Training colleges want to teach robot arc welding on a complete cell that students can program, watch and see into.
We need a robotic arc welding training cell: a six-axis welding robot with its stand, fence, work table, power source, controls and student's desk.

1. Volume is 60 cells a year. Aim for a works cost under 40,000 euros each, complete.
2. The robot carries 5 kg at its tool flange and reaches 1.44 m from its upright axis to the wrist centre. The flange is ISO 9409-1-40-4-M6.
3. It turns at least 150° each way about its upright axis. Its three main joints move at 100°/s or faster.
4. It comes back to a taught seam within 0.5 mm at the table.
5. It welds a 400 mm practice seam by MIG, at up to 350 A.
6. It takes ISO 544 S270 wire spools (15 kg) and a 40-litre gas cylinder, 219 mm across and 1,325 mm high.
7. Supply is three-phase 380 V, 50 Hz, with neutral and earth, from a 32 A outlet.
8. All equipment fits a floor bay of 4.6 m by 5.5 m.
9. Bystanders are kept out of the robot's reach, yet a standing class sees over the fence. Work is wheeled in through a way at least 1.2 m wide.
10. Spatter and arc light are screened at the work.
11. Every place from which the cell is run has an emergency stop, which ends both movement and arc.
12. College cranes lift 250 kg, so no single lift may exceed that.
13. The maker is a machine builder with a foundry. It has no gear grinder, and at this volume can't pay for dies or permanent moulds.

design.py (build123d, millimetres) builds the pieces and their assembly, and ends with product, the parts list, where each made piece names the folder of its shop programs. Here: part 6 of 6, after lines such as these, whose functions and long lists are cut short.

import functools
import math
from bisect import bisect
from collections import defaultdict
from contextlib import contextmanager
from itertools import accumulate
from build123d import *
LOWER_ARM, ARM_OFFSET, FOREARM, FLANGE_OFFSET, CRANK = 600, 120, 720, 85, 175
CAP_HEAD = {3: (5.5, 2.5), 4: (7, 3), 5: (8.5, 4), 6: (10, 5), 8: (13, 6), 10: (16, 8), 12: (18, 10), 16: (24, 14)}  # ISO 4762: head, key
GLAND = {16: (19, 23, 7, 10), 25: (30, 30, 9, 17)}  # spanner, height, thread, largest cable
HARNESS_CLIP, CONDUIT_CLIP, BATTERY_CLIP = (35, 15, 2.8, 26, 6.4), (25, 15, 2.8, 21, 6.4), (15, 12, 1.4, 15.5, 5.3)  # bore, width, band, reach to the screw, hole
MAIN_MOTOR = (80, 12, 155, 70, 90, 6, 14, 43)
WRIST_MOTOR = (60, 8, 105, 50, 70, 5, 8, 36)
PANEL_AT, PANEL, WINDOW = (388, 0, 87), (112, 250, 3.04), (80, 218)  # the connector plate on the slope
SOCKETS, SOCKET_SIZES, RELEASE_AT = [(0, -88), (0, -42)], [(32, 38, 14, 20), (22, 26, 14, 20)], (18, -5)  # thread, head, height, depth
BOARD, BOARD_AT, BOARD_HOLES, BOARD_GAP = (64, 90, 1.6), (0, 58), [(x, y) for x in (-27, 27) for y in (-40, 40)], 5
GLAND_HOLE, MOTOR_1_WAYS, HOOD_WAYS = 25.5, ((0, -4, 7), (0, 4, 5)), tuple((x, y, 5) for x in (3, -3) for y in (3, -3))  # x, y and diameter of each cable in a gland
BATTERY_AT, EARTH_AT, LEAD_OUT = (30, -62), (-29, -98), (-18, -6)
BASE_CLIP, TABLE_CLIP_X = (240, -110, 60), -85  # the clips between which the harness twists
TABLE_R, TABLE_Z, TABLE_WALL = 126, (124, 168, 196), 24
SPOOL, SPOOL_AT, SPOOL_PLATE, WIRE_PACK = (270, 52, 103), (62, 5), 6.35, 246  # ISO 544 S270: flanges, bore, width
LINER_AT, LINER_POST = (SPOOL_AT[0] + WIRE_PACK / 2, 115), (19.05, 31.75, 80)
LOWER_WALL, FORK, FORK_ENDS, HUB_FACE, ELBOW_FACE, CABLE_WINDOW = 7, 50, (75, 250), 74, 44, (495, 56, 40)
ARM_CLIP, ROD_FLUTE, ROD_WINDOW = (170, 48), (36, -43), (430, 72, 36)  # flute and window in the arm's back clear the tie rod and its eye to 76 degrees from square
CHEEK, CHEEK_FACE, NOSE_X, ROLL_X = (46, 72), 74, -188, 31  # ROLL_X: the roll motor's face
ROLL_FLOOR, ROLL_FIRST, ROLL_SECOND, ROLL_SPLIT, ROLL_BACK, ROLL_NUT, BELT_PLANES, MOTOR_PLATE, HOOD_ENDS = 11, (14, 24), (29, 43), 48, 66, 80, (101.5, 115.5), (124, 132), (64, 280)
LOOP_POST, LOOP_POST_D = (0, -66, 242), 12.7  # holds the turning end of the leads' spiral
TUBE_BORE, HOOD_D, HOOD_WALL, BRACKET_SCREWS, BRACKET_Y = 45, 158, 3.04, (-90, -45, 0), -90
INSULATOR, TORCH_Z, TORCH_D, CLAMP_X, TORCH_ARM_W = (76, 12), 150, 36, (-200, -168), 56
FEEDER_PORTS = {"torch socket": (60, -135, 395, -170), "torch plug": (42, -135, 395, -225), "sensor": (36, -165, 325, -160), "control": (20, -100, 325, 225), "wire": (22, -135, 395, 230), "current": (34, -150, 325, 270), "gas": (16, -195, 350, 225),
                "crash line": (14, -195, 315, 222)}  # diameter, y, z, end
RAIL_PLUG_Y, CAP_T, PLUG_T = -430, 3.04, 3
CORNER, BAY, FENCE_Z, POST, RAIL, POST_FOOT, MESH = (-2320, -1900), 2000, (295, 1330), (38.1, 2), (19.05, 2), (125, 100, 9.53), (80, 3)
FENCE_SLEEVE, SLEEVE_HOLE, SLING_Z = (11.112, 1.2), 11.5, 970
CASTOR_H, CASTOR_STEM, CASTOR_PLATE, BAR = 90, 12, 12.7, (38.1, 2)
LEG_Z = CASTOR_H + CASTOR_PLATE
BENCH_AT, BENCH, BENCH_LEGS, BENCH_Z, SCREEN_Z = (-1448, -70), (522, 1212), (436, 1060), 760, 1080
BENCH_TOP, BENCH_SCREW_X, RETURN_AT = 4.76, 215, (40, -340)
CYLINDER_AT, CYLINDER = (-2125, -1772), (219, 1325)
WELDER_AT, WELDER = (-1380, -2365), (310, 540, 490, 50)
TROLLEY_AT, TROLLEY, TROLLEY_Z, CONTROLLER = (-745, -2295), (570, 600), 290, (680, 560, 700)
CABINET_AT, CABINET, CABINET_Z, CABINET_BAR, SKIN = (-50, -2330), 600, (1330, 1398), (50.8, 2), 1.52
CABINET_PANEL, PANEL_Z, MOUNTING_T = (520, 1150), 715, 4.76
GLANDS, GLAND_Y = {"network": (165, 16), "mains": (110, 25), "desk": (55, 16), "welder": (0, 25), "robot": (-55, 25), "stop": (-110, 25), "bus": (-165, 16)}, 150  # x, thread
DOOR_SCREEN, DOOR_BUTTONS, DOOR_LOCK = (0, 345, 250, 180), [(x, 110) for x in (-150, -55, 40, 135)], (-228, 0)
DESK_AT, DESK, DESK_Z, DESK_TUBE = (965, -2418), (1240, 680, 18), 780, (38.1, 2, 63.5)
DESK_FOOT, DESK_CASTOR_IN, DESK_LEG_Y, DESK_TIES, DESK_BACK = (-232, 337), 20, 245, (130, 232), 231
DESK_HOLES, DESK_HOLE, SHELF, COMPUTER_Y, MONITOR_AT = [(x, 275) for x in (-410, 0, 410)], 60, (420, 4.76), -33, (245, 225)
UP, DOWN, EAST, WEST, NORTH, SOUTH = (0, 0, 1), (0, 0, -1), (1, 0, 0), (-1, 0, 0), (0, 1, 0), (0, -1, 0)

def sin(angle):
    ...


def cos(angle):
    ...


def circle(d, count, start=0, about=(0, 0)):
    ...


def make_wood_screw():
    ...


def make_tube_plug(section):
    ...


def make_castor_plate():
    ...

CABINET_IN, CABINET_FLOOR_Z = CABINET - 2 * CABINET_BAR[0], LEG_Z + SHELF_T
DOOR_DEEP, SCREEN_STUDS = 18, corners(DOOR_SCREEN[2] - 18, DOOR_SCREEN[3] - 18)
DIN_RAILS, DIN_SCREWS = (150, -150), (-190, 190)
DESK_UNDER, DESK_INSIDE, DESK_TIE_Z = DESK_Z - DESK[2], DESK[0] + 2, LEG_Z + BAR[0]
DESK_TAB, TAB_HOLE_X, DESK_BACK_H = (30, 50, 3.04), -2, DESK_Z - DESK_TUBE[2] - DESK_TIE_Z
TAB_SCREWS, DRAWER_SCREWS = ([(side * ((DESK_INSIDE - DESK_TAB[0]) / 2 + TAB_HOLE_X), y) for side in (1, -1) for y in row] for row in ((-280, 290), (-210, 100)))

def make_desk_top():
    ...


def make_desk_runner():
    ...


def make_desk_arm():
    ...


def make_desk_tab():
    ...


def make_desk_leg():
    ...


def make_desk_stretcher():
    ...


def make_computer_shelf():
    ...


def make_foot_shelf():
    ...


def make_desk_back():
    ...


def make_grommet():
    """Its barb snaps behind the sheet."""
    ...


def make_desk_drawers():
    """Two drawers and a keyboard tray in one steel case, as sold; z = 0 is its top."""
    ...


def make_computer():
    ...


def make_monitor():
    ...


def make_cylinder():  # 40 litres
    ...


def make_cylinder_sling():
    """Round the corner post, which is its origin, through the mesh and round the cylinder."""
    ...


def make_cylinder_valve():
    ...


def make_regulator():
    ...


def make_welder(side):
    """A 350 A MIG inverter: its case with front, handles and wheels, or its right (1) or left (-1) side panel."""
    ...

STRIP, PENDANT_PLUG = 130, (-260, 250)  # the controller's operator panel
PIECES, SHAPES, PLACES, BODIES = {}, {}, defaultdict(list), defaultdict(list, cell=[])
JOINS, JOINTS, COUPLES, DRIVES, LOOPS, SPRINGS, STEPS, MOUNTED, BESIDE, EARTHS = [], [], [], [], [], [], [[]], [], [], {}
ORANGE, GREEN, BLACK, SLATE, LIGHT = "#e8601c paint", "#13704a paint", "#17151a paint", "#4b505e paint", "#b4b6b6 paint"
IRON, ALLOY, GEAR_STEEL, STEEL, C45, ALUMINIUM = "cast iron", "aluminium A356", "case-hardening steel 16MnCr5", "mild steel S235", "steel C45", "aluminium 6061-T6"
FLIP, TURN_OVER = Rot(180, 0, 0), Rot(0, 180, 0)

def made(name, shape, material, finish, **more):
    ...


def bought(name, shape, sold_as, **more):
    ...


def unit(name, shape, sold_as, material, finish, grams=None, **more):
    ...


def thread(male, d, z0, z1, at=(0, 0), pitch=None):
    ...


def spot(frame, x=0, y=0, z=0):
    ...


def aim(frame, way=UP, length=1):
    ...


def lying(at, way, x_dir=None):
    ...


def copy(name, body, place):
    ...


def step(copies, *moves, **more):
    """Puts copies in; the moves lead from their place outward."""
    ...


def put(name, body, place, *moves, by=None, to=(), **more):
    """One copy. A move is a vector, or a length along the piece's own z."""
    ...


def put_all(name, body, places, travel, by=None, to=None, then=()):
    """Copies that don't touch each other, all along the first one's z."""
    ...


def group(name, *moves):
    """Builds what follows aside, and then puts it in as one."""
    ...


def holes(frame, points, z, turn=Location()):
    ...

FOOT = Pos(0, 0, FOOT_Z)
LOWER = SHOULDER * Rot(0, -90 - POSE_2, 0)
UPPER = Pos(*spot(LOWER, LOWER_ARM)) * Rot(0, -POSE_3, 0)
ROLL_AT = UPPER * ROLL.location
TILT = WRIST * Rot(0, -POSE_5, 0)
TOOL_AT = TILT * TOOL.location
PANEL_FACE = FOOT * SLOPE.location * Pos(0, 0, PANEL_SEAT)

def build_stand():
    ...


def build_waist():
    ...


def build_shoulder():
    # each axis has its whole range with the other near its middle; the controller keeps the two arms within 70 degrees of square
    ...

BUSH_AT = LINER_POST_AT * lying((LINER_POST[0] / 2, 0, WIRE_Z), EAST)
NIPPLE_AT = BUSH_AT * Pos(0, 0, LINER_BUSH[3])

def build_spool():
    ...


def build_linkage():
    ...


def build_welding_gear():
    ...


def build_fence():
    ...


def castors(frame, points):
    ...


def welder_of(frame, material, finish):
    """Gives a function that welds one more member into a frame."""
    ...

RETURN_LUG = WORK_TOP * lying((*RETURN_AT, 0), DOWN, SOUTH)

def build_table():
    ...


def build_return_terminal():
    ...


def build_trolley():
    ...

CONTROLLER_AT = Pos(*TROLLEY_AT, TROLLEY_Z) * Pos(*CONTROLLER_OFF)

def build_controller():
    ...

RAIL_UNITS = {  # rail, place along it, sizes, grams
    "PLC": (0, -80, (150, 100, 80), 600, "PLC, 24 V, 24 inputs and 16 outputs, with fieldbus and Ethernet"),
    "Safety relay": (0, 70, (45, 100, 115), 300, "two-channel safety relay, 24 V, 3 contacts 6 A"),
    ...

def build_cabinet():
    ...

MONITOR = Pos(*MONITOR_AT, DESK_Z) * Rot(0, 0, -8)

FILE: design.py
def build_desk():
    frame, half, paint = Pos(*DESK_AT), DESK_TUBE[2] / 2, "#2e3340 paint"
    weld, sides = welder_of(frame, STEEL, paint), [side * (DESK_INSIDE + DESK_TUBE[0]) / 2 for side in (1, -1)]
    arm_ends, plug = (PLUG_T - DESK[1] / 2, DESK[1] / 2 - PLUG_T), unit("Desk plug", make_tube_plug(DESK_TUBE), "ribbed tube plug for 38.1 x 63.5 tube", "LDPE", "#4a4c58 plastic")
    feet = put_all(made("Desk runner", make_desk_runner(), STEEL, paint), "cell", [frame * lying((x, DESK_FOOT[0], LEG_Z + half), NORTH, EAST) for x in sides], 10)
    ties = [weld("Desk stretcher", make_desk_stretcher(), lying((-DESK_INSIDE / 2, y, LEG_Z + BAR[0] / 2), EAST, NORTH), feet) for y in DESK_TIES]
    wheels = [(x, y) for x in sides for y in (DESK_FOOT[0] + DESK_CASTOR_IN, DESK_FOOT[1] - DESK_CASTOR_IN)]
    for at in wheels:
        weld("Desk castor plate", make_castor_plate(), Pos(*at, CASTOR_H), feet[at[0] < 0], DOWN)
    shelf_at = Pos((DESK_INSIDE - SHELF[0]) / 2, COMPUTER_Y, DESK_TIE_Z)
    shelf = weld("Computer shelf", make_computer_shelf(), shelf_at, [feet[0], ties[0]])
    legs = [weld("Desk leg", make_desk_leg(), Pos(x, DESK_LEG_Y, LEG_Z + DESK_TUBE[2]), foot) for x, foot in zip(sides, feet)]
    sheet, back_at = welder_of(frame, "steel DC01", paint), lying((0, DESK_BACK + SKIN, DESK_TIE_Z + DESK_BACK_H / 2), SOUTH, EAST)
    back = sheet("Desk back", make_desk_back(), back_at, [*legs, ties[1]])
    sheet("Foot shelf", make_foot_shelf(), Pos(-SHELF[0] / 2 - 1, (DESK_TIES[0] - BAR[0] / 2 + DESK_BACK) / 2, DESK_TIE_Z), ties)
    arms = [weld("Desk arm", make_desk_arm(), lying((x, arm_ends[0], DESK_Z - half), NORTH, EAST), leg) for x, leg in zip(sides, legs)]
    for x, y in TAB_SCREWS:
        weld("Desk tab", make_desk_tab(), Pos(x, y, DESK_UNDER - DESK_TAB[2]) * Rot(0, 0, 180 * (x < 0)) * Pos(-TAB_HOLE_X, 0), arms[x < 0])
    for tubes, ends, z in ((feet, DESK_FOOT, LEG_Z + half), (arms, arm_ends, DESK_Z - half)):
        for x, tube in zip(sides, tubes):
            for y, way in zip(ends, (SOUTH, NORTH)):
                put(plug, "cell", frame * lying((x, y, z), way, EAST), 20, by="press", to=tube)
    put_all(unit("Desk grommet", make_grommet(), f"cable grommet for a {DESK_HOLE} hole", "PA6", "black plastic"), "cell", [frame * lying((x, DESK_BACK, z), SOUTH) for x, z in DESK_HOLES], 12, "snap", back)
    castors(frame, wheels)
    screw = bought("Pan head screw", make_wood_screw(), "TAPPING 4.8x16")
    with group("desk top", (0, 0, 160)):
        top = put(made("Desk top", make_desk_top(), "MDF", "#e9edf6 paint"), "cell", frame * Pos(0, 0, DESK_UNDER))
        put(unit("Desk drawers", make_desk_drawers(), "steel under-desk unit, two drawers and a keyboard tray", "steel", "#8a8a86 paint", 9000), "cell", frame * Pos(0, 0, DESK_UNDER), -20)
        put_all(screw, "cell", holes(frame, DRAWER_SCREWS, DESK_UNDER - 2, FLIP), 20)
    put_all(screw, "cell", holes(frame, TAB_SCREWS, DESK_UNDER - DESK_TAB[2], FLIP), 20)
    put(unit("Computer", make_computer(), "computer in an under-desk case, 230 V 250 W", "steel", BLACK, 7000), "cell", frame * shelf_at * Pos(0, 0, SHELF[1]), (0, -600, 0), by="rests", to=shelf)
    put(unit("Monitor", make_monitor(), "17 inch monitor, 230 V 25 W", "ABS", "#1a171e plastic", 2800), "cell", frame * MONITOR, 50, by="rests", to=top)


def build_welder():
    at, sold_as = Pos(*WELDER_AT), "MIG welding inverter, 3 x 380 V 14 kVA, 350 A, with robot interface"
    step([copy(unit("Welder", make_welder(False), sold_as, "steel", "#555b6c paint", 36000), "cell", at),
          *(copy(unit(name, make_welder(side), sold_as, "steel", "#c8602e paint", 2000), "cell", at * Pos(side * (WELDER[0] / 2 - 1), 0)) for name, side in (("Welder side", -1), ("Welder far side", 1)))], (0, 0, 100))


def build_gas():
    neck, union = Pos(*CYLINDER_AT, CYLINDER[1]), {"d": 22, "pitch": 1.814, "from": [-45, 0, 75], "to": [-33, 0, 75]}
    bottle = put(unit("Gas cylinder", make_cylinder(), "40 litre argon and carbon dioxide cylinder, 150 bar", "steel", "#9a9a98 paint", 52000, threads=[thread(False, 28, CYLINDER[1], CYLINDER[1] - 24, pitch=1.814)]), "cell", Pos(*CYLINDER_AT), 50)
    # alone it would topple at 9 degrees
    put(unit("Cylinder sling", make_cylinder_sling(), "4 mm wire rope sling with rope grips", "steel", "zinc steel", 90, flexible=True), "cell", Pos(*CORNER, SLING_Z), by="tie", to=[bottle, "Fence post-1"], in_place="tied")
    put(unit("Cylinder valve", make_cylinder_valve(), "cylinder valve with neck ring", "brass", "#27364c paint", 1200, threads=[thread(True, 28, 0, -22, pitch=1.814), {"male": True, **union}]), "cell", neck, 30)
    put(unit("Gas regulator", make_regulator(), "heated flow regulator, 25 litres a minute", "brass", "chrome", 1300, threads=[{"male": False, **union}]), "cell", neck, (-14, 0, 0), (0, 0, 300))


@contextmanager
def standing_apart():
    """What follows stands on the floor by itself, beside the robot."""
    before = {name for copies in BODIES.values() for name in copies}
    yield
    BESIDE.extend(name for copies in BODIES.values() for name in copies if name not in before)


def build_cell():
    for build in (build_stand, build_waist, build_shoulder, build_spool, build_linkage, build_welding_gear):
        build()
    with standing_apart(), group("table", (0, 0, 50)):
        build_table()
    build_return_terminal()
    build_fence()
    build_gas()
    with standing_apart():
        with group("trolley", (0, -300, 0)):
            build_trolley()
        build_controller()
        with group("cabinet", (0, -700, 0)):
            build_cabinet()
        with group("desk", (0, -700, 0)):
            build_desk()
        build_welder()
    wire_arm()
    wire_cell()
    wire_cabinet()


# ======================================================================== wiring
WORLD, CABLES, EARTH_WIRE = Location(), [], "green plastic"


def via(body, frame, at, way):
    return [body, spot(frame, *at), aim(frame, Vector(way).normalized())]


def cable(d, through, finish="black rubber"):
    CABLES.append({"d": d, "finish": finish, "through": through})


def strand(route, side=0, up=0, across=NORTH):
    """One cable of a bundle that follows a route of (body, frame, place, way)."""
    through = []
    for body, frame, at, way in route:
        above = Vector(way).cross(Vector(across)).normalized()
        through.append(via(body, frame, Vector(at) + above.cross(Vector(way)).normalized() * side + above * up, way))
    return through


def flowing(body, frame, points, first=None, last=None):
    """A cable that hangs free through these points."""
    points = [Vector(p) for p in points]
    legs = [(b - a).normalized() for a, b in zip(points, points[1:])]
    ways = [first or legs[0], *(a + b for a, b in zip(legs, legs[1:])), last or legs[-1]]
    return [via(body, frame, at, (*tuple(way)[:2], 0) if abs(at.Z - 6) < 4 else way) for at, way in zip(points, ways)]


def motor_plug(sizes, number, resolver, body, rearward=False):
    side, _, length, _, bolts, screw = sizes[:6]
    place, out = PLACES["Main motor case" if sizes == MAIN_MOTOR else "Wrist motor case"][number], (bolts - CAP_HEAD[screw][0] - 2) / 2 + side / 4
    y, z = (-1 if resolver else 1) * side / 7, -0.88 * length
    return via(body, place, (out - 5, y, z - side / 10), UP) if rearward else via(body, place, (out, y, z), WEST)


BOARD_PLUGS = [(x, y) for y in (-28, -12, 4) for x in (-15, 15)]  # the six resolver sockets; then the bus and the battery
BUS_PLUG, BATTERY_PLUG, PLUG_H = (0, 34), (22, 20), 7
BOARD_FACE = PANEL_FACE * Pos(*BOARD_AT, -BOARD_GAP) * FLIP
CLIP_AXIS, CONDUIT_AXIS, LEAD_AXIS = (clip[0] / 2 + clip[2] for clip in (HARNESS_CLIP, CONDUIT_CLIP, BATTERY_CLIP))
BUNDLE = {2: ((-10, 4), (-9.5, -3)), 3: ((10, 4), (9.5, -3)), 4: ((-2.6, 8), (2.6, 8)), 5: ((3, 3), (3, -3)), 6: ((-3, 3), (-3, -3))}  # by the axis: where its power and resolver cables lie
# the waist's 170 degrees twist the 0.5 m between its two clips; the cables are made for 360 degrees a metre
WAIST_ROUTE = [*(("cell", FOOT, (BASE_CLIP[0] + x, BASE_CLIP[1], BASE_CLIP[2] - CLIP_AXIS), WEST) for x in (12, -8)), ("cell", FOOT, (150, -85, 17), (-1, 0.55, -0.12)), ("cell", FOOT, (30, -10, 14.5), (-1, 0.35, 0)),
               ("cell", FOOT, (0, 0, 46), UP), ("shoulder", FOOT, (0, 0, 152), UP), *(("shoulder", FOOT, (x, 0, TABLE_Z[1] + CLIP_AXIS), WEST) for x in (-36, TABLE_CLIP_X - 8))]
# past the turntable's clip the leads of axis 2 loop up to their plugs, and those of axis 3 run back under both motors
AXIS_2_LOOPS, DECK_ROUTE = ((-120, -28, 216), (-110, -26, 206)), ((-120, 37, NORTH), (-93, 64, EAST), (35, 44, EAST))
SHOULDER_ROUTE = [("shoulder", FOOT, (-160, 8, 255), UP), ("shoulder", FOOT, (-152, 26, 410), UP), ("lower arm", LOWER, (55, 20, 24), (1, -0.2, 0.2))]
CONDUIT_ROUTE = [*(("lower arm", LOWER, (ARM_CLIP[0] + x, 0, ARM_CLIP[1] - CONDUIT_AXIS), EAST) for x in (-35, 15)), ("lower arm", LOWER, (418, 0, 10), EAST), ("lower arm", LOWER, (CABLE_WINDOW[0], 0, 55), (1, 0, 1.7)),
                 ("upper arm", UPPER, (-140, 45, -8), (-0.3, 0.55, 0.8)), ("upper arm", UPPER, (-88, 104, 78), (0.87, 0.22, 0.45)),
                 *(("upper arm", UPPER, (BRACKET_SCREWS[2] + x, CONDUIT_AXIS - BRACKET_Y, ARM_OFFSET - CONDUIT_CLIP[3]), EAST) for x in (-8, 25))]
HOOD_ROUTE = [("upper arm", UPPER, at, way) for at, way in (((200, 96, 52), (1, -0.15, -0.35)), ((350, 30, -10), (1, -0.6, 0)), ((415, 0, 58), UP), ((350, 0, ARM_OFFSET), WEST), ((ROLL_X + HOOD_ENDS[1] - GLAND[25][2], 0, ARM_OFFSET), WEST))]
# in the hood the leads lie in a flat spiral of 450 degrees, which winds and unwinds with axis 4
LEAD_R, LEAD_Z = -LOOP_POST[1] - BATTERY_CLIP[3], LOOP_POST[2] + LEAD_AXIS
LAPS = [((r * cos(a), r * sin(a), LEAD_Z + 6), (-sin(a), cos(a), 0)) for a in range(210, 571, 45) for r in [min(36 + max(a - 270, 0) / 18, LEAD_R)]]
SPIRAL = [("forearm", ROLL_AT, at, way) for at, way in (((-1, 19, LEAD_Z + 1), (-0.15, 1, 0)), ((-22, 37, LEAD_Z + 4), WEST), ((-42, 12, LEAD_Z + 6), SOUTH), *LAPS, *(((x, -LEAD_R, LEAD_Z), EAST) for x in (-7, 5)))]
TAIL = [("forearm", ROLL_AT, at, way) for at, way in (((38, -12, LEAD_Z - 2), NORTH), ((4, 40, LEAD_Z + 4), WEST))]


def wire_arm():
    back = PANEL[2] - 20
    for number in range(6):
        for resolver in (0, 1):
            x, y = circle(14, 6, 0, SOCKETS[0])[number]
            through = [via("cell", BOARD_FACE, (*BOARD_PLUGS[number], BOARD[2] + PLUG_H), UP) if resolver else via("cell", PANEL_FACE, (x, y, back), DOWN)]
            if number == 0:
                gate = (LEAD_OUT[0], LEAD_OUT[1] + MOTOR_1_WAYS[resolver][1])
                through += [via("cell", PANEL_FACE, (14, 38 if resolver else -46, -52), SOUTH if resolver else NORTH), via("cell", PANEL_FACE, (*gate, -6), UP), via("cell", PANEL_FACE, (*gate, PANEL[2] + GLAND[25][1]), UP),
                            via("cell", FOOT, (422, 24 * resolver - 12, 190), UP), motor_plug(MAIN_MOTOR, 0, resolver, "cell")]
            else:
                side, up = BUNDLE[number + 1][resolver]
                if resolver:
                    through += [via("cell", FOOT, (334 + side, -12, 30 - up), SOUTH)]
                through += strand(WAIST_ROUTE, side, up)
                if number < 3:
                    turn = [(AXIS_2_LOOPS[resolver], (0.4, -0.8, 1))] if number == 1 else [((x, y, TABLE_Z[1] + CLIP_AXIS - up), way) for x, y, way in DECK_ROUTE]
                    through += [*(via("shoulder", FOOT, at, way) for at, way in turn), motor_plug(MAIN_MOTOR, number, resolver, "shoulder")]
                else:
                    through += strand(SHOULDER_ROUTE + CONDUIT_ROUTE, side, up)
                    if number == 3:
                        through += [*strand([("upper arm", UPPER, (62, 105, 150), UP), ("upper arm", UPPER, (-12, 98, 236), (-0.85, -0.2, 0.5))], side), motor_plug(WRIST_MOTOR, 0, resolver, "upper arm")]
                    else:
                        through += [*strand(HOOD_ROUTE, side, up), *strand(SPIRAL, -side, -up, UP), *strand(TAIL * (number == 5), 0, -up, UP), motor_plug(WRIST_MOTOR, number - 3, resolver, "forearm", True)]
            cable(5 if resolver or number > 2 else 7, through)
    cable(CONDUIT_CLIP[0], strand(CONDUIT_ROUTE), "black plastic")  # corrugated conduit, from the lower arm's clip through its window to the elbow's
    bus, battery = [via("cell", BOARD_FACE, (*at, BOARD[2] + PLUG_H), UP) for at in (BUS_PLUG, BATTERY_PLUG)]
    cable(5, [bus, via("cell", PANEL_FACE, (20, -5, -56), SOUTH), via("cell", PANEL_FACE, (*SOCKETS[1], back), UP)], "grey plastic")
    cable(2.5, [battery, via("cell", PANEL_FACE, (28, -10, -39), SOUTH), via("cell", PANEL_FACE, (BATTERY_AT[0], BATTERY_AT[1] + 13, -10), SOUTH)], "red plastic")
    cable(3, [via("cell", PANEL_FACE, (SOCKETS[0][0] - 10, SOCKETS[0][1] - 6, back), DOWN), via("cell", PANEL_FACE, (-18, -74, -34), NORTH), via("cell", PANEL_FACE, (-27, -54, -19), UP), EARTHS["connector plate"]], EARTH_WIRE)
    cable(3, [via("cell", PANEL_FACE, (*RELEASE_AT, PANEL[2] - 18), DOWN), via("cell", PANEL_FACE, (12, -44, -44), SOUTH), via("cell", PANEL_FACE, (*SOCKETS[0], back), UP)], "grey plastic")

def wire_cell():
    port = lambda name, way: via("upper arm", UPPER, (FEEDER_PORTS[name][3], *FEEDER_PORTS[name][1:3]), way)
    welder, control, cabinet = Pos(*WELDER_AT), CONTROLLER_AT, Pos(*CABINET_AT)
    (_, deep, _, low), (_, back, high) = WELDER, CONTROLLER
    # the wire, from the spool into its liner; the torch cable with current, gas and trigger, and the shock sensor's lead along it
    cable(1, [via("shoulder", BUSH_AT, (0, 0, z), UP) for z in (SPOOL_AT[1] - LINER_AT[1] - LINER_POST[0] / 2, 0)], "copper")
    cable(9, [via("shoulder", NIPPLE_AT, (0, 0, 24), UP), via("shoulder", WORLD, (125, -270, 1520), (0.6, 0.1, 1)), *flowing("upper arm", WORLD, [(322, -226, 1892), (254, -208, 2147), (-60, -175, 2306)], (0.1, 0.05, 1), (-1, 0.1, 0)), port("wire", WEST)])
    slack = lambda off: flowing("upper arm", UPPER, [(-330, off - 135, 300), (-480, off - 125, 85), (-640, off - 110, 140)], (-0.5, 0, -1), (-1, 0.3, 0.7))
    cable(22, [port("torch plug", WEST), *slack(0), via("tool", TILT, (-45, 0, TORCH_Z), WEST)])
    cable(5, [port("sensor", WEST), via("upper arm", UPPER, (-270, -155, 350), WEST), *slack(-14), *(via("tool", TILT, (x, y, TORCH_Z), WEST) for x, y in ((-45, -15), (-106, -20)))])
    # current, gas, control and the shock sensor's line, from the feeder down behind the arm and under the fence to the welder and the controller
    drop = lambda name, d, x: [port(name, EAST), *flowing("upper arm", WORLD, [(x - 205, -225, 1900), (x - 150, -340, 1560)], (0.1, -0.2, -1), (0.4, -0.2, -1)),
                               *flowing("cell", WORLD, [(x + 190, -450, 916), (x + 300, -720, 400), (x + 200, -1150, d / 2), (-900, -1700 - x, d / 2), (x - 1270, -1880, d / 2)], (0.45, -0.3, -1), (-0.3, -1, 0))]
    for name, d, x, finish in (("current", 16, 0, "black rubber"), ("gas", 10, -18, "red rubber"), ("control", 8, 17, "black rubber")):
        cable(d, [*drop(name, d, x), via("cell", welder, (90 + 2 * x, deep / 2, low + 90), SOUTH)], finish)
    cable(5, [*drop("crash line", 5, 28)[:-2], *flowing("cell", WORLD, [(-560, -1640, 2.5), (-730, -1880, 130)], (-1, -0.6, 0), (-0.1, -0.8, 1)), via("cell", control, (-30, back / 2 + 40, 0), UP)])
    neck, hose = Pos(*CYLINDER_AT, CYLINDER[1]), [(-2282, -1795, 1230), (-2262, -1890, 1060), (-2250, -1938, 870), (-2136, -1950, 496), (-1893, -1990, 218), (-1640, -2010, 115)]
    cable(12, [via("cell", neck, (-160, 0, 20), DOWN), *flowing("cell", WORLD, hose, DOWN, (1, -0.1, 0)), via("cell", welder, (-100, deep / 2, low + 90), SOUTH)], "red rubber")
    # the lead of the regulator's heater follows the hose
    cable(5, [via("cell", neck, (-95, 0, 47), DOWN), *flowing("cell", WORLD, [(x + 10, y, z + 10) for x, y, z in hose], DOWN, (1, -0.1, 0)), via("cell", welder, (-100, deep / 2, low + 110), SOUTH)])
    # the return lead, from the welder's front to its lug under the table's top
    cable(14, [via("cell", welder, (WELDER[0] / 2 - 50, -deep / 2 - 22, low + 70), SOUTH), *flowing("cell", WORLD, [(-1210, -2740, 60), (-1150, -2560, 7), (-1150, -2300, 7), (-1150, -1200, 7), (-1160, -1050, 7), (-1408, -690, 7)], (1, 0, -0.4), NORTH),
               *(via("cell", Pos(*BENCH_AT), (RETURN_AT[0], -480, z), UP) for z in (130, 640)), via("cell", RETURN_LUG, (52, 0, 7), WEST)])
    # power and signals, from the controller to the arm's plugs
    for k, (d, at) in enumerate(zip((16, 10), SOCKETS)):
        cable(d, [via("cell", PANEL_FACE, (*at, PANEL[2] + 66), UP), *flowing("cell", WORLD, [(560 + 25 * k, -150, 850), (590 + 25 * k, -420, 450), (480 + 25 * k, -950, d / 2), (-500, -1650 + 25 * k, d / 2), (-640 - 40 * k, -1880, 130)], (0.6, -0.6, -0.6), (-0.1, -0.8, 1)),
                  via("cell", control, (60 - 40 * k, back / 2 + 40, 0), UP)])
    coil = [(-110 + 150 * cos(a) * (1 - a / 5400), 170 + 85 * sin(a) * (1 - a / 5400), high + 8 + a / 60) for a in range(0, 1261, 60)]
    cable(10, flowing("cell", control, [(-170, -60, high + 40), (-30, 70, high + 12), *coil, (-300, 180, high + 40), (-372, 170, high - 60), (-372, -20, 230), (-365, -260, 170), (-290, -385, 195), (PENDANT_PLUG[0], -back / 2 - 45, PENDANT_PLUG[1])], NORTH, NORTH), "red rubber")
    # setpoints and arc signals, from the controller to the welder
    cable(12, [via("cell", control, (-140, 20 - back / 2, 0), DOWN), *flowing("cell", WORLD, [(-850, -2640, 170), (-1000, -2700, 110), (-1200, -2730, 250)], (0, -0.5, -1), (-0.6, -0.1, 1)), via("cell", welder, (WELDER[0] / 2 - 50, -deep / 2 - 22, low + 260), NORTH)])


def wire_cabinet():
    """Mains, bus and network through the glands in its floor, the earth leads, and the 24 V wiring to the door."""
    cabinet, control, welder, back = Pos(*CABINET_AT), CONTROLLER_AT, Pos(*WELDER_AT), CONTROLLER[1]
    inside = lambda x, y, z, way: via("cell", cabinet, (x, y, z), way)

    def terminal(name, side, leaving, dx=0, out=35):
        row, x, (_, high, _), *_ = RAIL_UNITS[name]
        return inside(x + dx, CABINET_IN / 2 - MOUNTING_T - out, 800 + DIN_RAILS[row] + side * high / 2, (0, 0, side if leaving else -side))

    def entry(name, d, y=250):
        return [*(inside(GLANDS[name][0], GLAND_Y, z, DOWN) for z in (200, 88)), inside(GLANDS[name][0], y, d / 2, NORTH)]

    cable(16, [terminal("Main breaker", -1, True), *entry("mains", 16), via("cell", WORLD, (400, -2000, 8), EAST), via("cell", WORLD, (1600, -2000, 8), EAST)])
    cable(14, [terminal("Robot breaker", -1, True), *entry("robot", 14), via("cell", WORLD, (-300, -1985, 7), WEST), via("cell", control, (260, back / 2 + 45, 0), UP)])
    cable(14, [terminal("Welder breaker", -1, True), *entry("welder", 14, 270), via("cell", WORLD, (-240, -1966, 7), WEST), via("cell", WORLD, (-400, -1966, 7), WEST), via("cell", WORLD, (-1200, -1955, 7), WEST), via("cell", welder, (0, WELDER[1] / 2, WELDER[3] + 40), SOUTH)])
    cable(9, [terminal("Safety relay", -1, True, out=70), inside(-10, 110, 640, (-0.3, 0, -1)), *entry("stop", 9, 230), via("cell", WORLD, (-300, -2003, 5), WEST), via("cell", control, (300, back / 2 + 40, 0), UP)], "grey plastic")
    cable(7, [terminal("PLC", -1, True, -55, 45), inside(-160, 130, 680, DOWN), *entry("bus", 7, 240), via("cell", WORLD, (-320, -2018, 3.5), WEST),
              via("cell", control, (325, back / 2 + 20, 0), UP)], "grey plastic")
    for name, d, start, end in (("Robot breaker", 14, 22, 0), ("Welder breaker", 14, 4, 0), ("Control breaker", 10, -12, -8)):  # each link bears the main breaker's 32 A
        ends = terminal("Main breaker", 1, True, start, 15), terminal(name, 1, False, end, 15)
        (x0, y, z), (x1, *_) = (at for _, at, _ in ends)
        cable(d, [ends[0], via("cell", WORLD, ((x0 + x1) / 2, y, z + (x0 - x1) / 2), WEST), ends[1]], "grey plastic")
    cable(6, [terminal("Control breaker", -1, True, 8, 15), inside(30, CABINET_IN / 2 - MOUNTING_T - 15, 545, EAST), terminal("Power supply", -1, False, out=15)], "grey plastic")
    for dx, name in ((-15, "PLC"), (15, "Safety relay")):
        cable(6, [terminal("Power supply", 1, True, dx), terminal(name, -1, False)], "grey plastic")
    cable(6, [terminal("PLC", 1, True, 50), inside(20, CABINET_IN / 2 - MOUNTING_T - 35, 1040, EAST), terminal("Safety relay", 1, False, -10)], "grey plastic")
    for k, (name, through) in enumerate((("left panel", [inside(-60, 60, 400, WEST)]), ("rear panel", [inside(110, 225, 380, (-1, 0.2, -0.6))]), ("frame", []), ("door", [inside(225, 0, 330, SOUTH), inside(225, -240, 400, SOUTH)]), ("right panel", []))):
        cable(4, [terminal("Earth block", -1, True, 9 * k - 18, 20), *through, EARTHS[name]], EARTH_WIRE)
    face = -CABINET / 2 - 1 - DOOR_DEEP
    for k, (x, z, behind) in enumerate((*((x, z, 45) for x, z in DOOR_BUTTONS), (*DOOR_SCREEN[:2], 38))):
        cable(5, [terminal("Safety relay", 1, True, 10) if k == 3 else terminal("PLC", 1, True, 16 * k - 60), inside(200, 0, 1100 + 7 * k, SOUTH), inside(225, -150, 1060 + 7 * k, (0, -1, -0.6)), via("door", cabinet, (x, face + behind, PANEL_Z + z), SOUTH)], "grey plastic")
    desk, (x, z) = Pos(*DESK_AT), DESK_HOLES[-1]
    out = lambda dx, dz: [(x + dx, y, z + dz) for y in (COMPUTER_Y + 195, DESK_BACK + 20)]  # from the computer's back, through the grommet
    cable(7, [*flowing("cell", desk, [*out(-8, 12), (x - 30, 345, 420), (270, 375, DESK_Z)], NORTH, UP), via("cell", desk * MONITOR, (0, 60, 70), SOUTH)])
    cable(7, [*flowing("cell", desk, [*out(-8, -10), (x - 40, 345, 160), (200, 365, 4), (-660, 365, 4)], NORTH, WEST), inside(170, 280, 22, WEST), inside(GLANDS["desk"][0], 225, 4, SOUTH),
              *(inside(GLANDS["desk"][0], GLAND_Y, z, UP) for z in (88, 200)), terminal("Control breaker", -1, False, -6)])
    cable(6, [*flowing("cell", desk, [*out(10, 0), (x - 20, 360, 160), (200, 380, 3), (-660, 380, 3)], NORTH, WEST), inside(GLANDS["network"][0], 235, 3, SOUTH),
              *(inside(GLANDS["network"][0], GLAND_Y, z, UP) for z in (88, 200)), inside(90, 100, 660, (-0.3, 0, 1)), terminal("PLC", -1, False, 55, 45)], "grey plastic")


def arm_to(angles, seconds, **more):
    return {"move": {f"axis {k + 1}": angle for k, angle in enumerate(angles)}, "seconds": seconds, **more}


def placed(name):
    return [Part(SHAPES[name].wrapped.Moved(place.wrapped)) for place in PLACES[name]]


if __name__ == "__main__":
    build_cell()
    assembly = Compound(children=[
        *placed("Frame foot"),  # Frame foot
        *placed("Frame beam"),  # Frame beam
        *placed("Frame bearer"),  # Frame bearer
        *placed("Frame deck"),  # Frame deck
        *placed("Frame riser"),  # Frame riser
        *placed("Lifting rail"),  # Lifting rail
        *placed("Rail cap"),  # Rail cap
        *placed("Frame plug"),  # Frame plug
        *placed("Rail plug"),  # Rail plug
        *placed("Pedestal foot"),  # Pedestal foot
        *placed("Pedestal column"),  # Pedestal column
        *placed("Pedestal top"),  # Pedestal top
        *placed("Screw M12x35"),  # Screw M12x35
        *placed("Dowel 10x60"),  # Dowel 10x60
        *placed("Foot pad"),  # Foot pad
        *placed("Base"),  # Base
        *placed("Shaft seal 70x90x10"),  # Shaft seal 70x90x10
        *placed("Bearing 32004 outer ring"),  # Bearing 32004 outer ring
        *placed("Bearing 32004 inner ring"),  # Bearing 32004 inner ring
        *placed("Bearing 6202 outer ring"),  # Bearing 6202 outer ring
        *placed("Bearing 6202 inner ring"),  # Bearing 6202 inner ring
        *placed("Dowel 8x20"),  # Dowel 8x20
        *placed("Diamond pin 8x20"),  # Diamond pin 8x20
        *placed("Stop pin"),  # Stop pin
        *placed("Harness clip"),  # Harness clip
        *placed("Screw M6x12"),  # Screw M6x12
        *placed("Sealing ring"),  # Sealing ring
        *placed("Oil plug"),  # Oil plug
        *placed("Bottom plate"),  # Bottom plate
        *placed("Button screw M4x10"),  # Button screw M4x10
        *placed("Washer M16"),  # Washer M16
        *placed("Screw M16x90"),  # Screw M16x90
        *placed("Waist lid"),  # Waist lid
        *placed("Shaft seal 130x160x12"),  # Shaft seal 130x160x12
        *placed("Waist bearing outer ring"),  # Waist bearing outer ring
        *placed("Waist bearing inner ring"),  # Waist bearing inner ring
        *placed("Screw M8x30"),  # Screw M8x30
        *placed("Waist wheel"),  # Waist wheel
        *placed("Screw M8x55"),  # Screw M8x55
        *placed("Dowel 10x28"),  # Dowel 10x28
        *placed("Second pinion shaft"),  # Second pinion shaft
        *placed("Key 6x6x14"),  # Key 6x6x14
        *placed("First wheel"),  # First wheel
        *placed("Third pinion shaft"),  # Third pinion shaft
        *placed("Key 8x7x16"),  # Key 8x7x16
        *placed("Second wheel"),  # Second wheel
        *placed("Shim 20x28"),  # Shim 20x28
        *placed("Sealing cap"),  # Sealing cap
        *placed("Screw M6x25"),  # Screw M6x25
        *placed("Main motor case"),  # Main motor case
        *placed("Main motor rotor"),  # Main motor rotor
        *placed("Main motor brake"),  # Main motor brake
        *placed("Main motor resolver"),  # Main motor resolver
        *placed("Key 5x5x16"),  # Key 5x5x16
        *placed("Motor pinion"),  # Motor pinion
        *placed("Turntable"),  # Turntable
        *placed("Screw M8x40"),  # Screw M8x40
        *placed("Harness liner"),  # Harness liner
        *placed("Dowel 8x28"),  # Dowel 8x28
        *placed("Connector plate"),  # Connector plate
        *placed("Weld stud"),  # Weld stud
        *placed("Earth terminal"),  # Earth terminal
        *placed("Earth terminal sleeve"),  # Earth terminal sleeve
        *placed("Locking nut M5"),  # Locking nut M5
        *placed("Battery clip"),  # Battery clip
        *placed("Backup battery"),  # Backup battery
        *placed("Power socket"),  # Power socket
        *placed("Panel nut M32"),  # Panel nut M32
        *placed("Signal socket"),  # Signal socket
        *placed("Panel nut M22"),  # Panel nut M22
        *placed("Brake release button"),  # Brake release button
        *placed("Panel nut M12"),  # Panel nut M12
        *placed("Motor gland"),  # Motor gland
        *placed("Gland nut"),  # Gland nut
        *placed("Board spacer"),  # Board spacer
        *placed("Measurement board"),  # Measurement board
        *placed("Screw M3x10"),  # Screw M3x10
        *placed("Screw M4x10"),  # Screw M4x10
        *placed("Power plug"),  # Power plug
        *placed("Signal plug"),  # Signal plug
        *placed("Axis 2 housing"),  # Axis 2 housing
        *placed("Bearing 32914 outer ring"),  # Bearing 32914 outer ring
        *placed("Bearing 32914 inner ring"),  # Bearing 32914 inner ring
        *placed("Shoulder wheel"),  # Shoulder wheel
        *placed("Taper shim"),  # Taper shim
        *placed("Gear cover"),  # Gear cover
        *placed("Dowel 12x28"),  # Dowel 12x28
        *placed("Stop block"),  # Stop block
        *placed("Buffer"),  # Buffer
        *placed("Screw M6x16"),  # Screw M6x16
        *placed("Screw M12x30"),  # Screw M12x30
        *placed("Screw M10x40"),  # Screw M10x40
        *placed("Lower arm"),  # Lower arm
        *placed("Bearing 6816 outer ring"),  # Bearing 6816 outer ring
        *placed("Bearing 6816 inner ring"),  # Bearing 6816 inner ring
        *placed("Conduit clip"),  # Conduit clip
        *placed("Screw M10x150"),  # Screw M10x150
        *placed("Hub cap"),  # Hub cap
        *placed("Crank"),  # Crank
        *placed("Bearing carrier"),  # Bearing carrier
        *placed("Axis 3 housing"),  # Axis 3 housing
        *placed("Screw M6x20"),  # Screw M6x20
        *placed("Spool plate"),  # Spool plate
        *placed("Spool spindle"),  # Spool spindle
        *placed("Liner post"),  # Liner post
        *placed("Screw M6x30"),  # Screw M6x30
        *placed("Liner bush"),  # Liner bush
        *placed("Liner nipple"),  # Liner nipple
        *placed("Spool hub"),  # Spool hub
        *placed("Spool brake"),  # Spool brake
        *placed("Spool washer"),  # Spool washer
        *placed("Screw M10x25"),  # Screw M10x25
        *placed("Wire spool"),  # Wire spool
        *placed("Welding wire"),  # Welding wire
        *placed("Spool nut"),  # Spool nut
        *placed("Elbow housing"),  # Elbow housing
        *placed("Bearing 6013 outer ring"),  # Bearing 6013 outer ring
        *placed("Bearing 6013 inner ring"),  # Bearing 6013 inner ring
        *placed("Shaft seal 80x100x10"),  # Shaft seal 80x100x10
        *placed("Tubular shaft"),  # Tubular shaft
        *placed("Forearm tube"),  # Forearm tube
        *placed("Countersunk screw M6x20"),  # Countersunk screw M6x20
        *placed("Wrist socket"),  # Wrist socket
        *placed("Countersunk screw M6x16"),  # Countersunk screw M6x16
        *placed("Bearing 6900 outer ring"),  # Bearing 6900 outer ring
        *placed("Bearing 6900 inner ring"),  # Bearing 6900 inner ring
        *placed("Roll pinion shaft"),  # Roll pinion shaft
        *placed("Key 4x4x8"),  # Key 4x4x8
        *placed("Roll first wheel"),  # Roll first wheel
        *placed("Key 8x7x20"),  # Key 8x7x20
        *placed("Roll wheel"),  # Roll wheel
        *placed("Dowel 8x24"),  # Dowel 8x24
        *placed("Stop bush"),  # Stop bush
        *placed("Wrist motor case"),  # Wrist motor case
        *placed("Wrist motor rotor"),  # Wrist motor rotor
        *placed("Wrist motor brake"),  # Wrist motor brake
        *placed("Wrist motor resolver"),  # Wrist motor resolver
        *placed("Roll motor pinion"),  # Roll motor pinion
        *placed("Set screw M3x4"),  # Set screw M3x4
        *placed("Washer M4"),  # Washer M4
        *placed("Screw M4x16"),  # Screw M4x16
        *placed("Dowel 5x16"),  # Dowel 5x16
        *placed("Diamond pin 5x16"),  # Diamond pin 5x16
        *placed("Roll cover"),  # Roll cover
        *placed("Bearing 6911 outer ring"),  # Bearing 6911 outer ring
        *placed("Bearing 6911 inner ring"),  # Bearing 6911 inner ring
        *placed("Screw M5x20"),  # Screw M5x20
        *placed("Key 5x5x12"),  # Key 5x5x12
        *placed("Drive carrier"),  # Drive carrier
        *placed("Lock nut KMK11"),  # Lock nut KMK11
        *placed("Drive tube"),  # Drive tube
        *placed("Pinion stub"),  # Pinion stub
        *placed("Pulley stub"),  # Pulley stub
        *placed("Shim 12x18"),  # Shim 12x18
        *placed("Bearing 6901 outer ring"),  # Bearing 6901 outer ring
        *placed("Bearing 6901 inner ring"),  # Bearing 6901 inner ring
        *placed("Bearing retainer"),  # Bearing retainer
        *placed("Bevel pinion"),  # Bevel pinion
        *placed("Wrist housing"),  # Wrist housing
        *placed("Tilt body"),  # Tilt body
        *placed("Mitre gear"),  # Mitre gear
        *placed("Bearing 6902 outer ring"),  # Bearing 6902 outer ring
        *placed("Bearing 6902 inner ring"),  # Bearing 6902 inner ring
        *placed("Tilt shaft"),  # Tilt shaft
        *placed("Key 5x5x10"),  # Key 5x5x10
        *placed("Twist shaft"),  # Twist shaft
        *placed("Dowel 3x10"),  # Dowel 3x10
        *placed("Diamond pin 3x10"),  # Diamond pin 3x10
        *placed("Wrist nose"),  # Wrist nose
        *placed("Bearing 6905 outer ring"),  # Bearing 6905 outer ring
        *placed("Bearing 6905 inner ring"),  # Bearing 6905 inner ring
        *placed("Shaft seal 30x42x7"),  # Shaft seal 30x42x7
        *placed("Tool flange"),  # Tool flange
        *placed("Large washer M5"),  # Large washer M5
        *placed("Button screw M5x12"),  # Button screw M5x12
        *placed("Shim ring"),  # Shim ring
        *placed("Wrist wheel"),  # Wrist wheel
        *placed("Bevel wheel"),  # Bevel wheel
        *placed("Shim 8x14"),  # Shim 8x14
        *placed("Cross shaft"),  # Cross shaft
        *placed("Idler gear"),  # Idler gear
        *placed("Bearing 6802 outer ring"),  # Bearing 6802 outer ring
        *placed("Bearing 6802 inner ring"),  # Bearing 6802 inner ring
        *placed("Idler axle"),  # Idler axle
        *placed("Dowel 3x12"),  # Dowel 3x12
        *placed("Diamond pin 3x12"),  # Diamond pin 3x12
        *placed("Wrist cover"),  # Wrist cover
        *placed("Bearing 688 outer ring"),  # Bearing 688 outer ring
        *placed("Bearing 688 inner ring"),  # Bearing 688 inner ring
        *placed("Wrist plug"),  # Wrist plug
        *placed("Countersunk screw M4x16"),  # Countersunk screw M4x16
        *placed("Pulley 48"),  # Pulley 48
        *placed("Set screw M4x8"),  # Set screw M4x8
        *placed("Timing belt"),  # Timing belt
        *placed("Bearing 626 outer ring"),  # Bearing 626 outer ring
        *placed("Bearing 626 inner ring"),  # Bearing 626 inner ring
        *placed("Drive spacer"),  # Drive spacer
        *placed("Motor plate"),  # Motor plate
        *placed("Lead post"),  # Lead post
        *placed("Screw M6x65"),  # Screw M6x65
        *placed("Pulley 16"),  # Pulley 16
        *placed("Lead clip"),  # Lead clip
        *placed("Button screw M5x10"),  # Button screw M5x10
        *placed("Motor hood"),  # Motor hood
        *placed("Hood gland"),  # Hood gland
        *placed("Button screw M4x12"),  # Button screw M4x12
        *placed("Shaft seal 30x40x7"),  # Shaft seal 30x40x7
        *placed("Elbow spacer"),  # Elbow spacer
        *placed("Bearing 32005 outer ring"),  # Bearing 32005 outer ring
        *placed("Bearing 32005 inner ring"),  # Bearing 32005 inner ring
        *placed("Elbow pin"),  # Elbow pin
        *placed("Lock nut KMK5"),  # Lock nut KMK5
        *placed("Elbow cap"),  # Elbow cap
        *placed("Tie rod"),  # Tie rod
        *placed("Bearing 4204 outer ring"),  # Bearing 4204 outer ring
        *placed("Bearing 4204 inner ring"),  # Bearing 4204 inner ring
        *placed("Circlip 47"),  # Circlip 47
        *placed("Crank pin"),  # Crank pin
        *placed("Rod pin"),  # Rod pin
        *placed("Rod pin sleeve"),  # Rod pin sleeve
        *placed("Button screw M10x25"),  # Button screw M10x25
        *placed("Washer M10"),  # Washer M10
        *placed("Spring eye"),  # Spring eye
        *placed("Balance spring"),  # Balance spring
        *placed("Spring sleeve"),  # Spring sleeve
        *placed("Spring guide"),  # Spring guide
        *placed("Bearing 6200 outer ring"),  # Bearing 6200 outer ring
        *placed("Bearing 6200 inner ring"),  # Bearing 6200 inner ring
        *placed("Circlip 30"),  # Circlip 30
        *placed("Dowel 6x14"),  # Dowel 6x14
        *placed("Torch insulator"),  # Torch insulator
        *placed("Dowel 6x16"),  # Dowel 6x16
        *placed("Torch arm"),  # Torch arm
        *placed("Insulating bush"),  # Insulating bush
        *placed("Screw M6x35"),  # Screw M6x35
        *placed("Shock sensor"),  # Shock sensor
        *placed("Torch"),  # Torch
        *placed("Gas nozzle"),  # Gas nozzle
        *placed("Torch clamp"),  # Torch clamp
        *placed("Screw M5x35"),  # Screw M5x35
        *placed("Feeder bracket"),  # Feeder bracket
        *placed("Screw M8x20"),  # Screw M8x20
        *placed("Hose bracket"),  # Hose bracket
        *placed("Wire feeder"),  # Wire feeder
        *placed("Feeder cover"),  # Feeder cover
        *placed("Table upright"),  # Table upright
        *placed("Table long rail"),  # Table long rail
        *placed("Table cross rail"),  # Table cross rail
        *placed("Table bearer"),  # Table bearer
        *placed("Table leg"),  # Table leg
        *placed("Table long brace"),  # Table long brace
        *placed("Table cross brace"),  # Table cross brace
        *placed("Table castor plate"),  # Table castor plate
        *placed("Tube plug"),  # Tube plug
        *placed("Rivet nut M6"),  # Rivet nut M6
        *placed("Table top"),  # Table top
        *placed("Button screw M6x20"),  # Button screw M6x20
        *placed("Long screen"),  # Long screen
        *placed("End screen"),  # End screen
        *placed("Castor fork"),  # Castor fork
        *placed("Castor wheel"),  # Castor wheel
        *placed("Button screw M10x20"),  # Button screw M10x20
        *placed("Return lug"),  # Return lug
        *placed("Nut M10"),  # Nut M10
        *placed("Post foot"),  # Post foot
        *placed("Fence post"),  # Fence post
        *placed("Panel stile"),  # Panel stile
        *placed("Panel rail"),  # Panel rail
        *placed("Fence mesh"),  # Fence mesh
        *placed("Short fence sleeve"),  # Short fence sleeve
        *placed("Washer M8"),  # Washer M8
        *placed("Screw M8x70"),  # Screw M8x70
        *placed("Locking nut M8"),  # Locking nut M8
        *placed("Long fence sleeve"),  # Long fence sleeve
        *placed("Screw M8x90"),  # Screw M8x90
        *placed("Gas cylinder"),  # Gas cylinder
        *placed("Cylinder sling"),  # Cylinder sling
        *placed("Cylinder valve"),  # Cylinder valve
        *placed("Gas regulator"),  # Gas regulator
        *placed("Trolley shelf"),  # Trolley shelf
        *placed("Trolley castor plate"),  # Trolley castor plate
        *placed("Trolley post"),  # Trolley post
        *placed("Trolley sill"),  # Trolley sill
        *placed("Trolley rail"),  # Trolley rail
        *placed("Controller"),  # Controller
        *placed("Controller panel"),  # Controller panel
        *placed("Controller handle"),  # Controller handle
        *placed("Controller stop button"),  # Controller stop button
        *placed("Controller lifting bar"),  # Controller lifting bar
        *placed("Screw M8x16"),  # Screw M8x16
        *placed("Pendant holder"),  # Pendant holder
        *placed("Teach pendant"),  # Teach pendant
        *placed("Cabinet floor"),  # Cabinet floor
        *placed("Cabinet castor plate"),  # Cabinet castor plate
        *placed("Cabinet post"),  # Cabinet post
        *placed("Mounting plate"),  # Mounting plate
        *placed("Cabinet rail"),  # Cabinet rail
        *placed("Cabinet ceiling"),  # Cabinet ceiling
        *placed("Roof spacer"),  # Roof spacer
        *placed("Cabinet roof"),  # Cabinet roof
        *placed("Hinge pin half"),  # Hinge pin half
        *placed("Cable gland M16"),  # Cable gland M16
        *placed("Cable gland M25"),  # Cable gland M25
        *placed("DIN rail"),  # DIN rail
        *placed("Button screw M4x6"),  # Button screw M4x6
        *placed("PLC"),  # PLC
        *placed("Safety relay"),  # Safety relay
        *placed("Robot breaker"),  # Robot breaker
        *placed("Welder breaker"),  # Welder breaker
        *placed("Control breaker"),  # Control breaker
        *placed("Main breaker"),  # Main breaker
        *placed("Power supply"),  # Power supply
        *placed("Earth block"),  # Earth block
        *placed("Cabinet door"),  # Cabinet door
        *placed("Hinge socket half"),  # Hinge socket half
        *placed("Touch panel"),  # Touch panel
        *placed("Nut M4"),  # Nut M4
        *placed("Reset button"),  # Reset button
        *placed("Start button"),  # Start button
        *placed("Stop button"),  # Stop button
        *placed("Emergency stop"),  # Emergency stop
        *placed("Door lock"),  # Door lock
        *placed("Door handle"),  # Door handle
        *placed("Door cam"),  # Door cam
        *placed("Rivet nut M4"),  # Rivet nut M4
        *placed("Cabinet panel"),  # Cabinet panel
        *placed("Panel grip"),  # Panel grip
        *placed("Desk runner"),  # Desk runner
        *placed("Desk stretcher"),  # Desk stretcher
        *placed("Desk castor plate"),  # Desk castor plate
        *placed("Computer shelf"),  # Computer shelf
        *placed("Desk leg"),  # Desk leg
        *placed("Desk back"),  # Desk back
        *placed("Foot shelf"),  # Foot shelf
        *placed("Desk arm"),  # Desk arm
        *placed("Desk tab"),  # Desk tab
        *placed("Desk plug"),  # Desk plug
        *placed("Desk grommet"),  # Desk grommet
        *placed("Desk top"),  # Desk top
        *placed("Desk drawers"),  # Desk drawers
        *placed("Pan head screw"),  # Pan head screw
        *placed("Computer"),  # Computer
        *placed("Monitor"),  # Monitor
        *placed("Welder"),  # Welder
        *placed("Welder side"),  # Welder side
        *placed("Welder far side"),  # Welder far side
    ])
    product = {
        "name": "Robotic arc welding training cell", "yearly": 60,
        "pieces": PIECES, "bodies": dict(BODIES), "joins": JOINS, "joints": JOINTS, "loops": LOOPS, "couples": COUPLES, "springs": SPRINGS, "drives": DRIVES,
        "tools": [{"on": "Tool flange-1", "at": spot(TOOL_AT, z=FLANGE_OFFSET), "payload_kg": 5}],
        # Rails. 3 x 380 V 32 A with neutral and earth: mains, through the cabinet's isolator to three breakers: 16 A for the controller (4 kVA), 25 A for the welder (14 kVA),
        #   and 6 A at 230 V for the 24 V supply and the computer, which feeds its monitor. The mains cable and the two three-phase links have cores of 6 mm2, the 230 V link of 4 mm2.
        #   Motor power, 4.5 A rated and 13 A peak on axes 1 to 3, 1.6 and 5 A on axes 4 to 6: the controller's six drives, behind its two contactors; 16 floor cable, power socket, one cable to each motor.
        #   24 V 4 A for the six brakes: the controller's brake output, in the same cables; the release button on the connector plate feeds them too.
        #   24 V 0.3 A for the measurement board: 10 floor cable and signal socket. The board excites and reads the six resolvers, one cable each. Without 24 V it pulses them from its 3.6 V battery, and goes on counting turns.
        #   24 V 5 A in the cabinet: PLC, safety relay, touch panel and buttons.
        # Signals: Start, Stop, Reset and the touch panel reach the controller through the PLC and the 7 fieldbus cable; the computer has a 6 network cable to the PLC; the controller sets the welder by a 12 cable.
        #   The torch's shock sensor, a 24 V opening contact, goes by its 5 lead to the feeder's sensor socket and on by the 5 crash line to the controller's stop input, which halts the arm and ends the arc.
        # Earth: the cabinet's frame, door and three panels and the connector plate each have a stud and a lead; the castings are earthed through the motors' earth cores.
        # The emergency stops on door, controller and pendant open the safety relay's two channels, which drop the contactors and the brakes, and end the arc.
        # Welding current, 350 A: welder, current cable, feeder, torch cable, torch, work, table top, return lead. Torch, feeder drive, liner, its nipple and the spool are insulated from the arm.
        #   The feeder's motor and gas valve take 24 V from the welder by the control cable, and the regulator's heater 36 V 3 A from its fused heater socket by a 5 lead.
        # Gas: cylinder, regulator, hose, welder, hose, the feeder's valve, torch cable, nozzle; its passages lie in bought units and hoses, and no flow is listed
        # A cable's cores part at its end: neutral and earth go to their own terminals, and are drawn with it
        "cables": CABLES,
        # where two round dowels share a load, the pieces are screwed together on the bench, lined up and reamed through as one, and stay a set
        "tolerances": {"together": [["Turntable", "Axis 2 housing"], ["Turntable", "Axis 3 housing"], ["Axis 2 housing", "Stop block"]]},
        "order": STEPS[0], "stands": False, "mounted": MOUNTED, "beside": BESIDE,
        # the arm is 225 kg; its stand, fence, gas cylinder and welding gear are an estimate, and the equipment that stands beside them is not counted
        "spec": {"grams": 225000 + 505000, "volts": 380, "watts": 18000, "mates": [["Tool flange-1", "PCD 40"]]},
        "show": [arm_to((-8.3, 6.9, 17.5, -27.1, -28.5, -25), 1), arm_to((-6.5, 14.9, 24.9, -34.5, -36.9, -25), 0.6), {"light": True, "seconds": 0.1},
                 arm_to((0, 13.8, 25.9, 0, -37.2, 0), 1, steady=True), arm_to((6.5, 14.9, 24.9, 34.5, -36.9, 25), 1, steady=True), {"light": False, "seconds": 0.1},
                 arm_to((8.3, 6.9, 17.5, 27.1, -28.5, 25), 0.5), arm_to((30, -58, -40, 0, 20, 90), 1.3), arm_to((0, 0, 0, 0, 0, 0), 1.1)],
    }
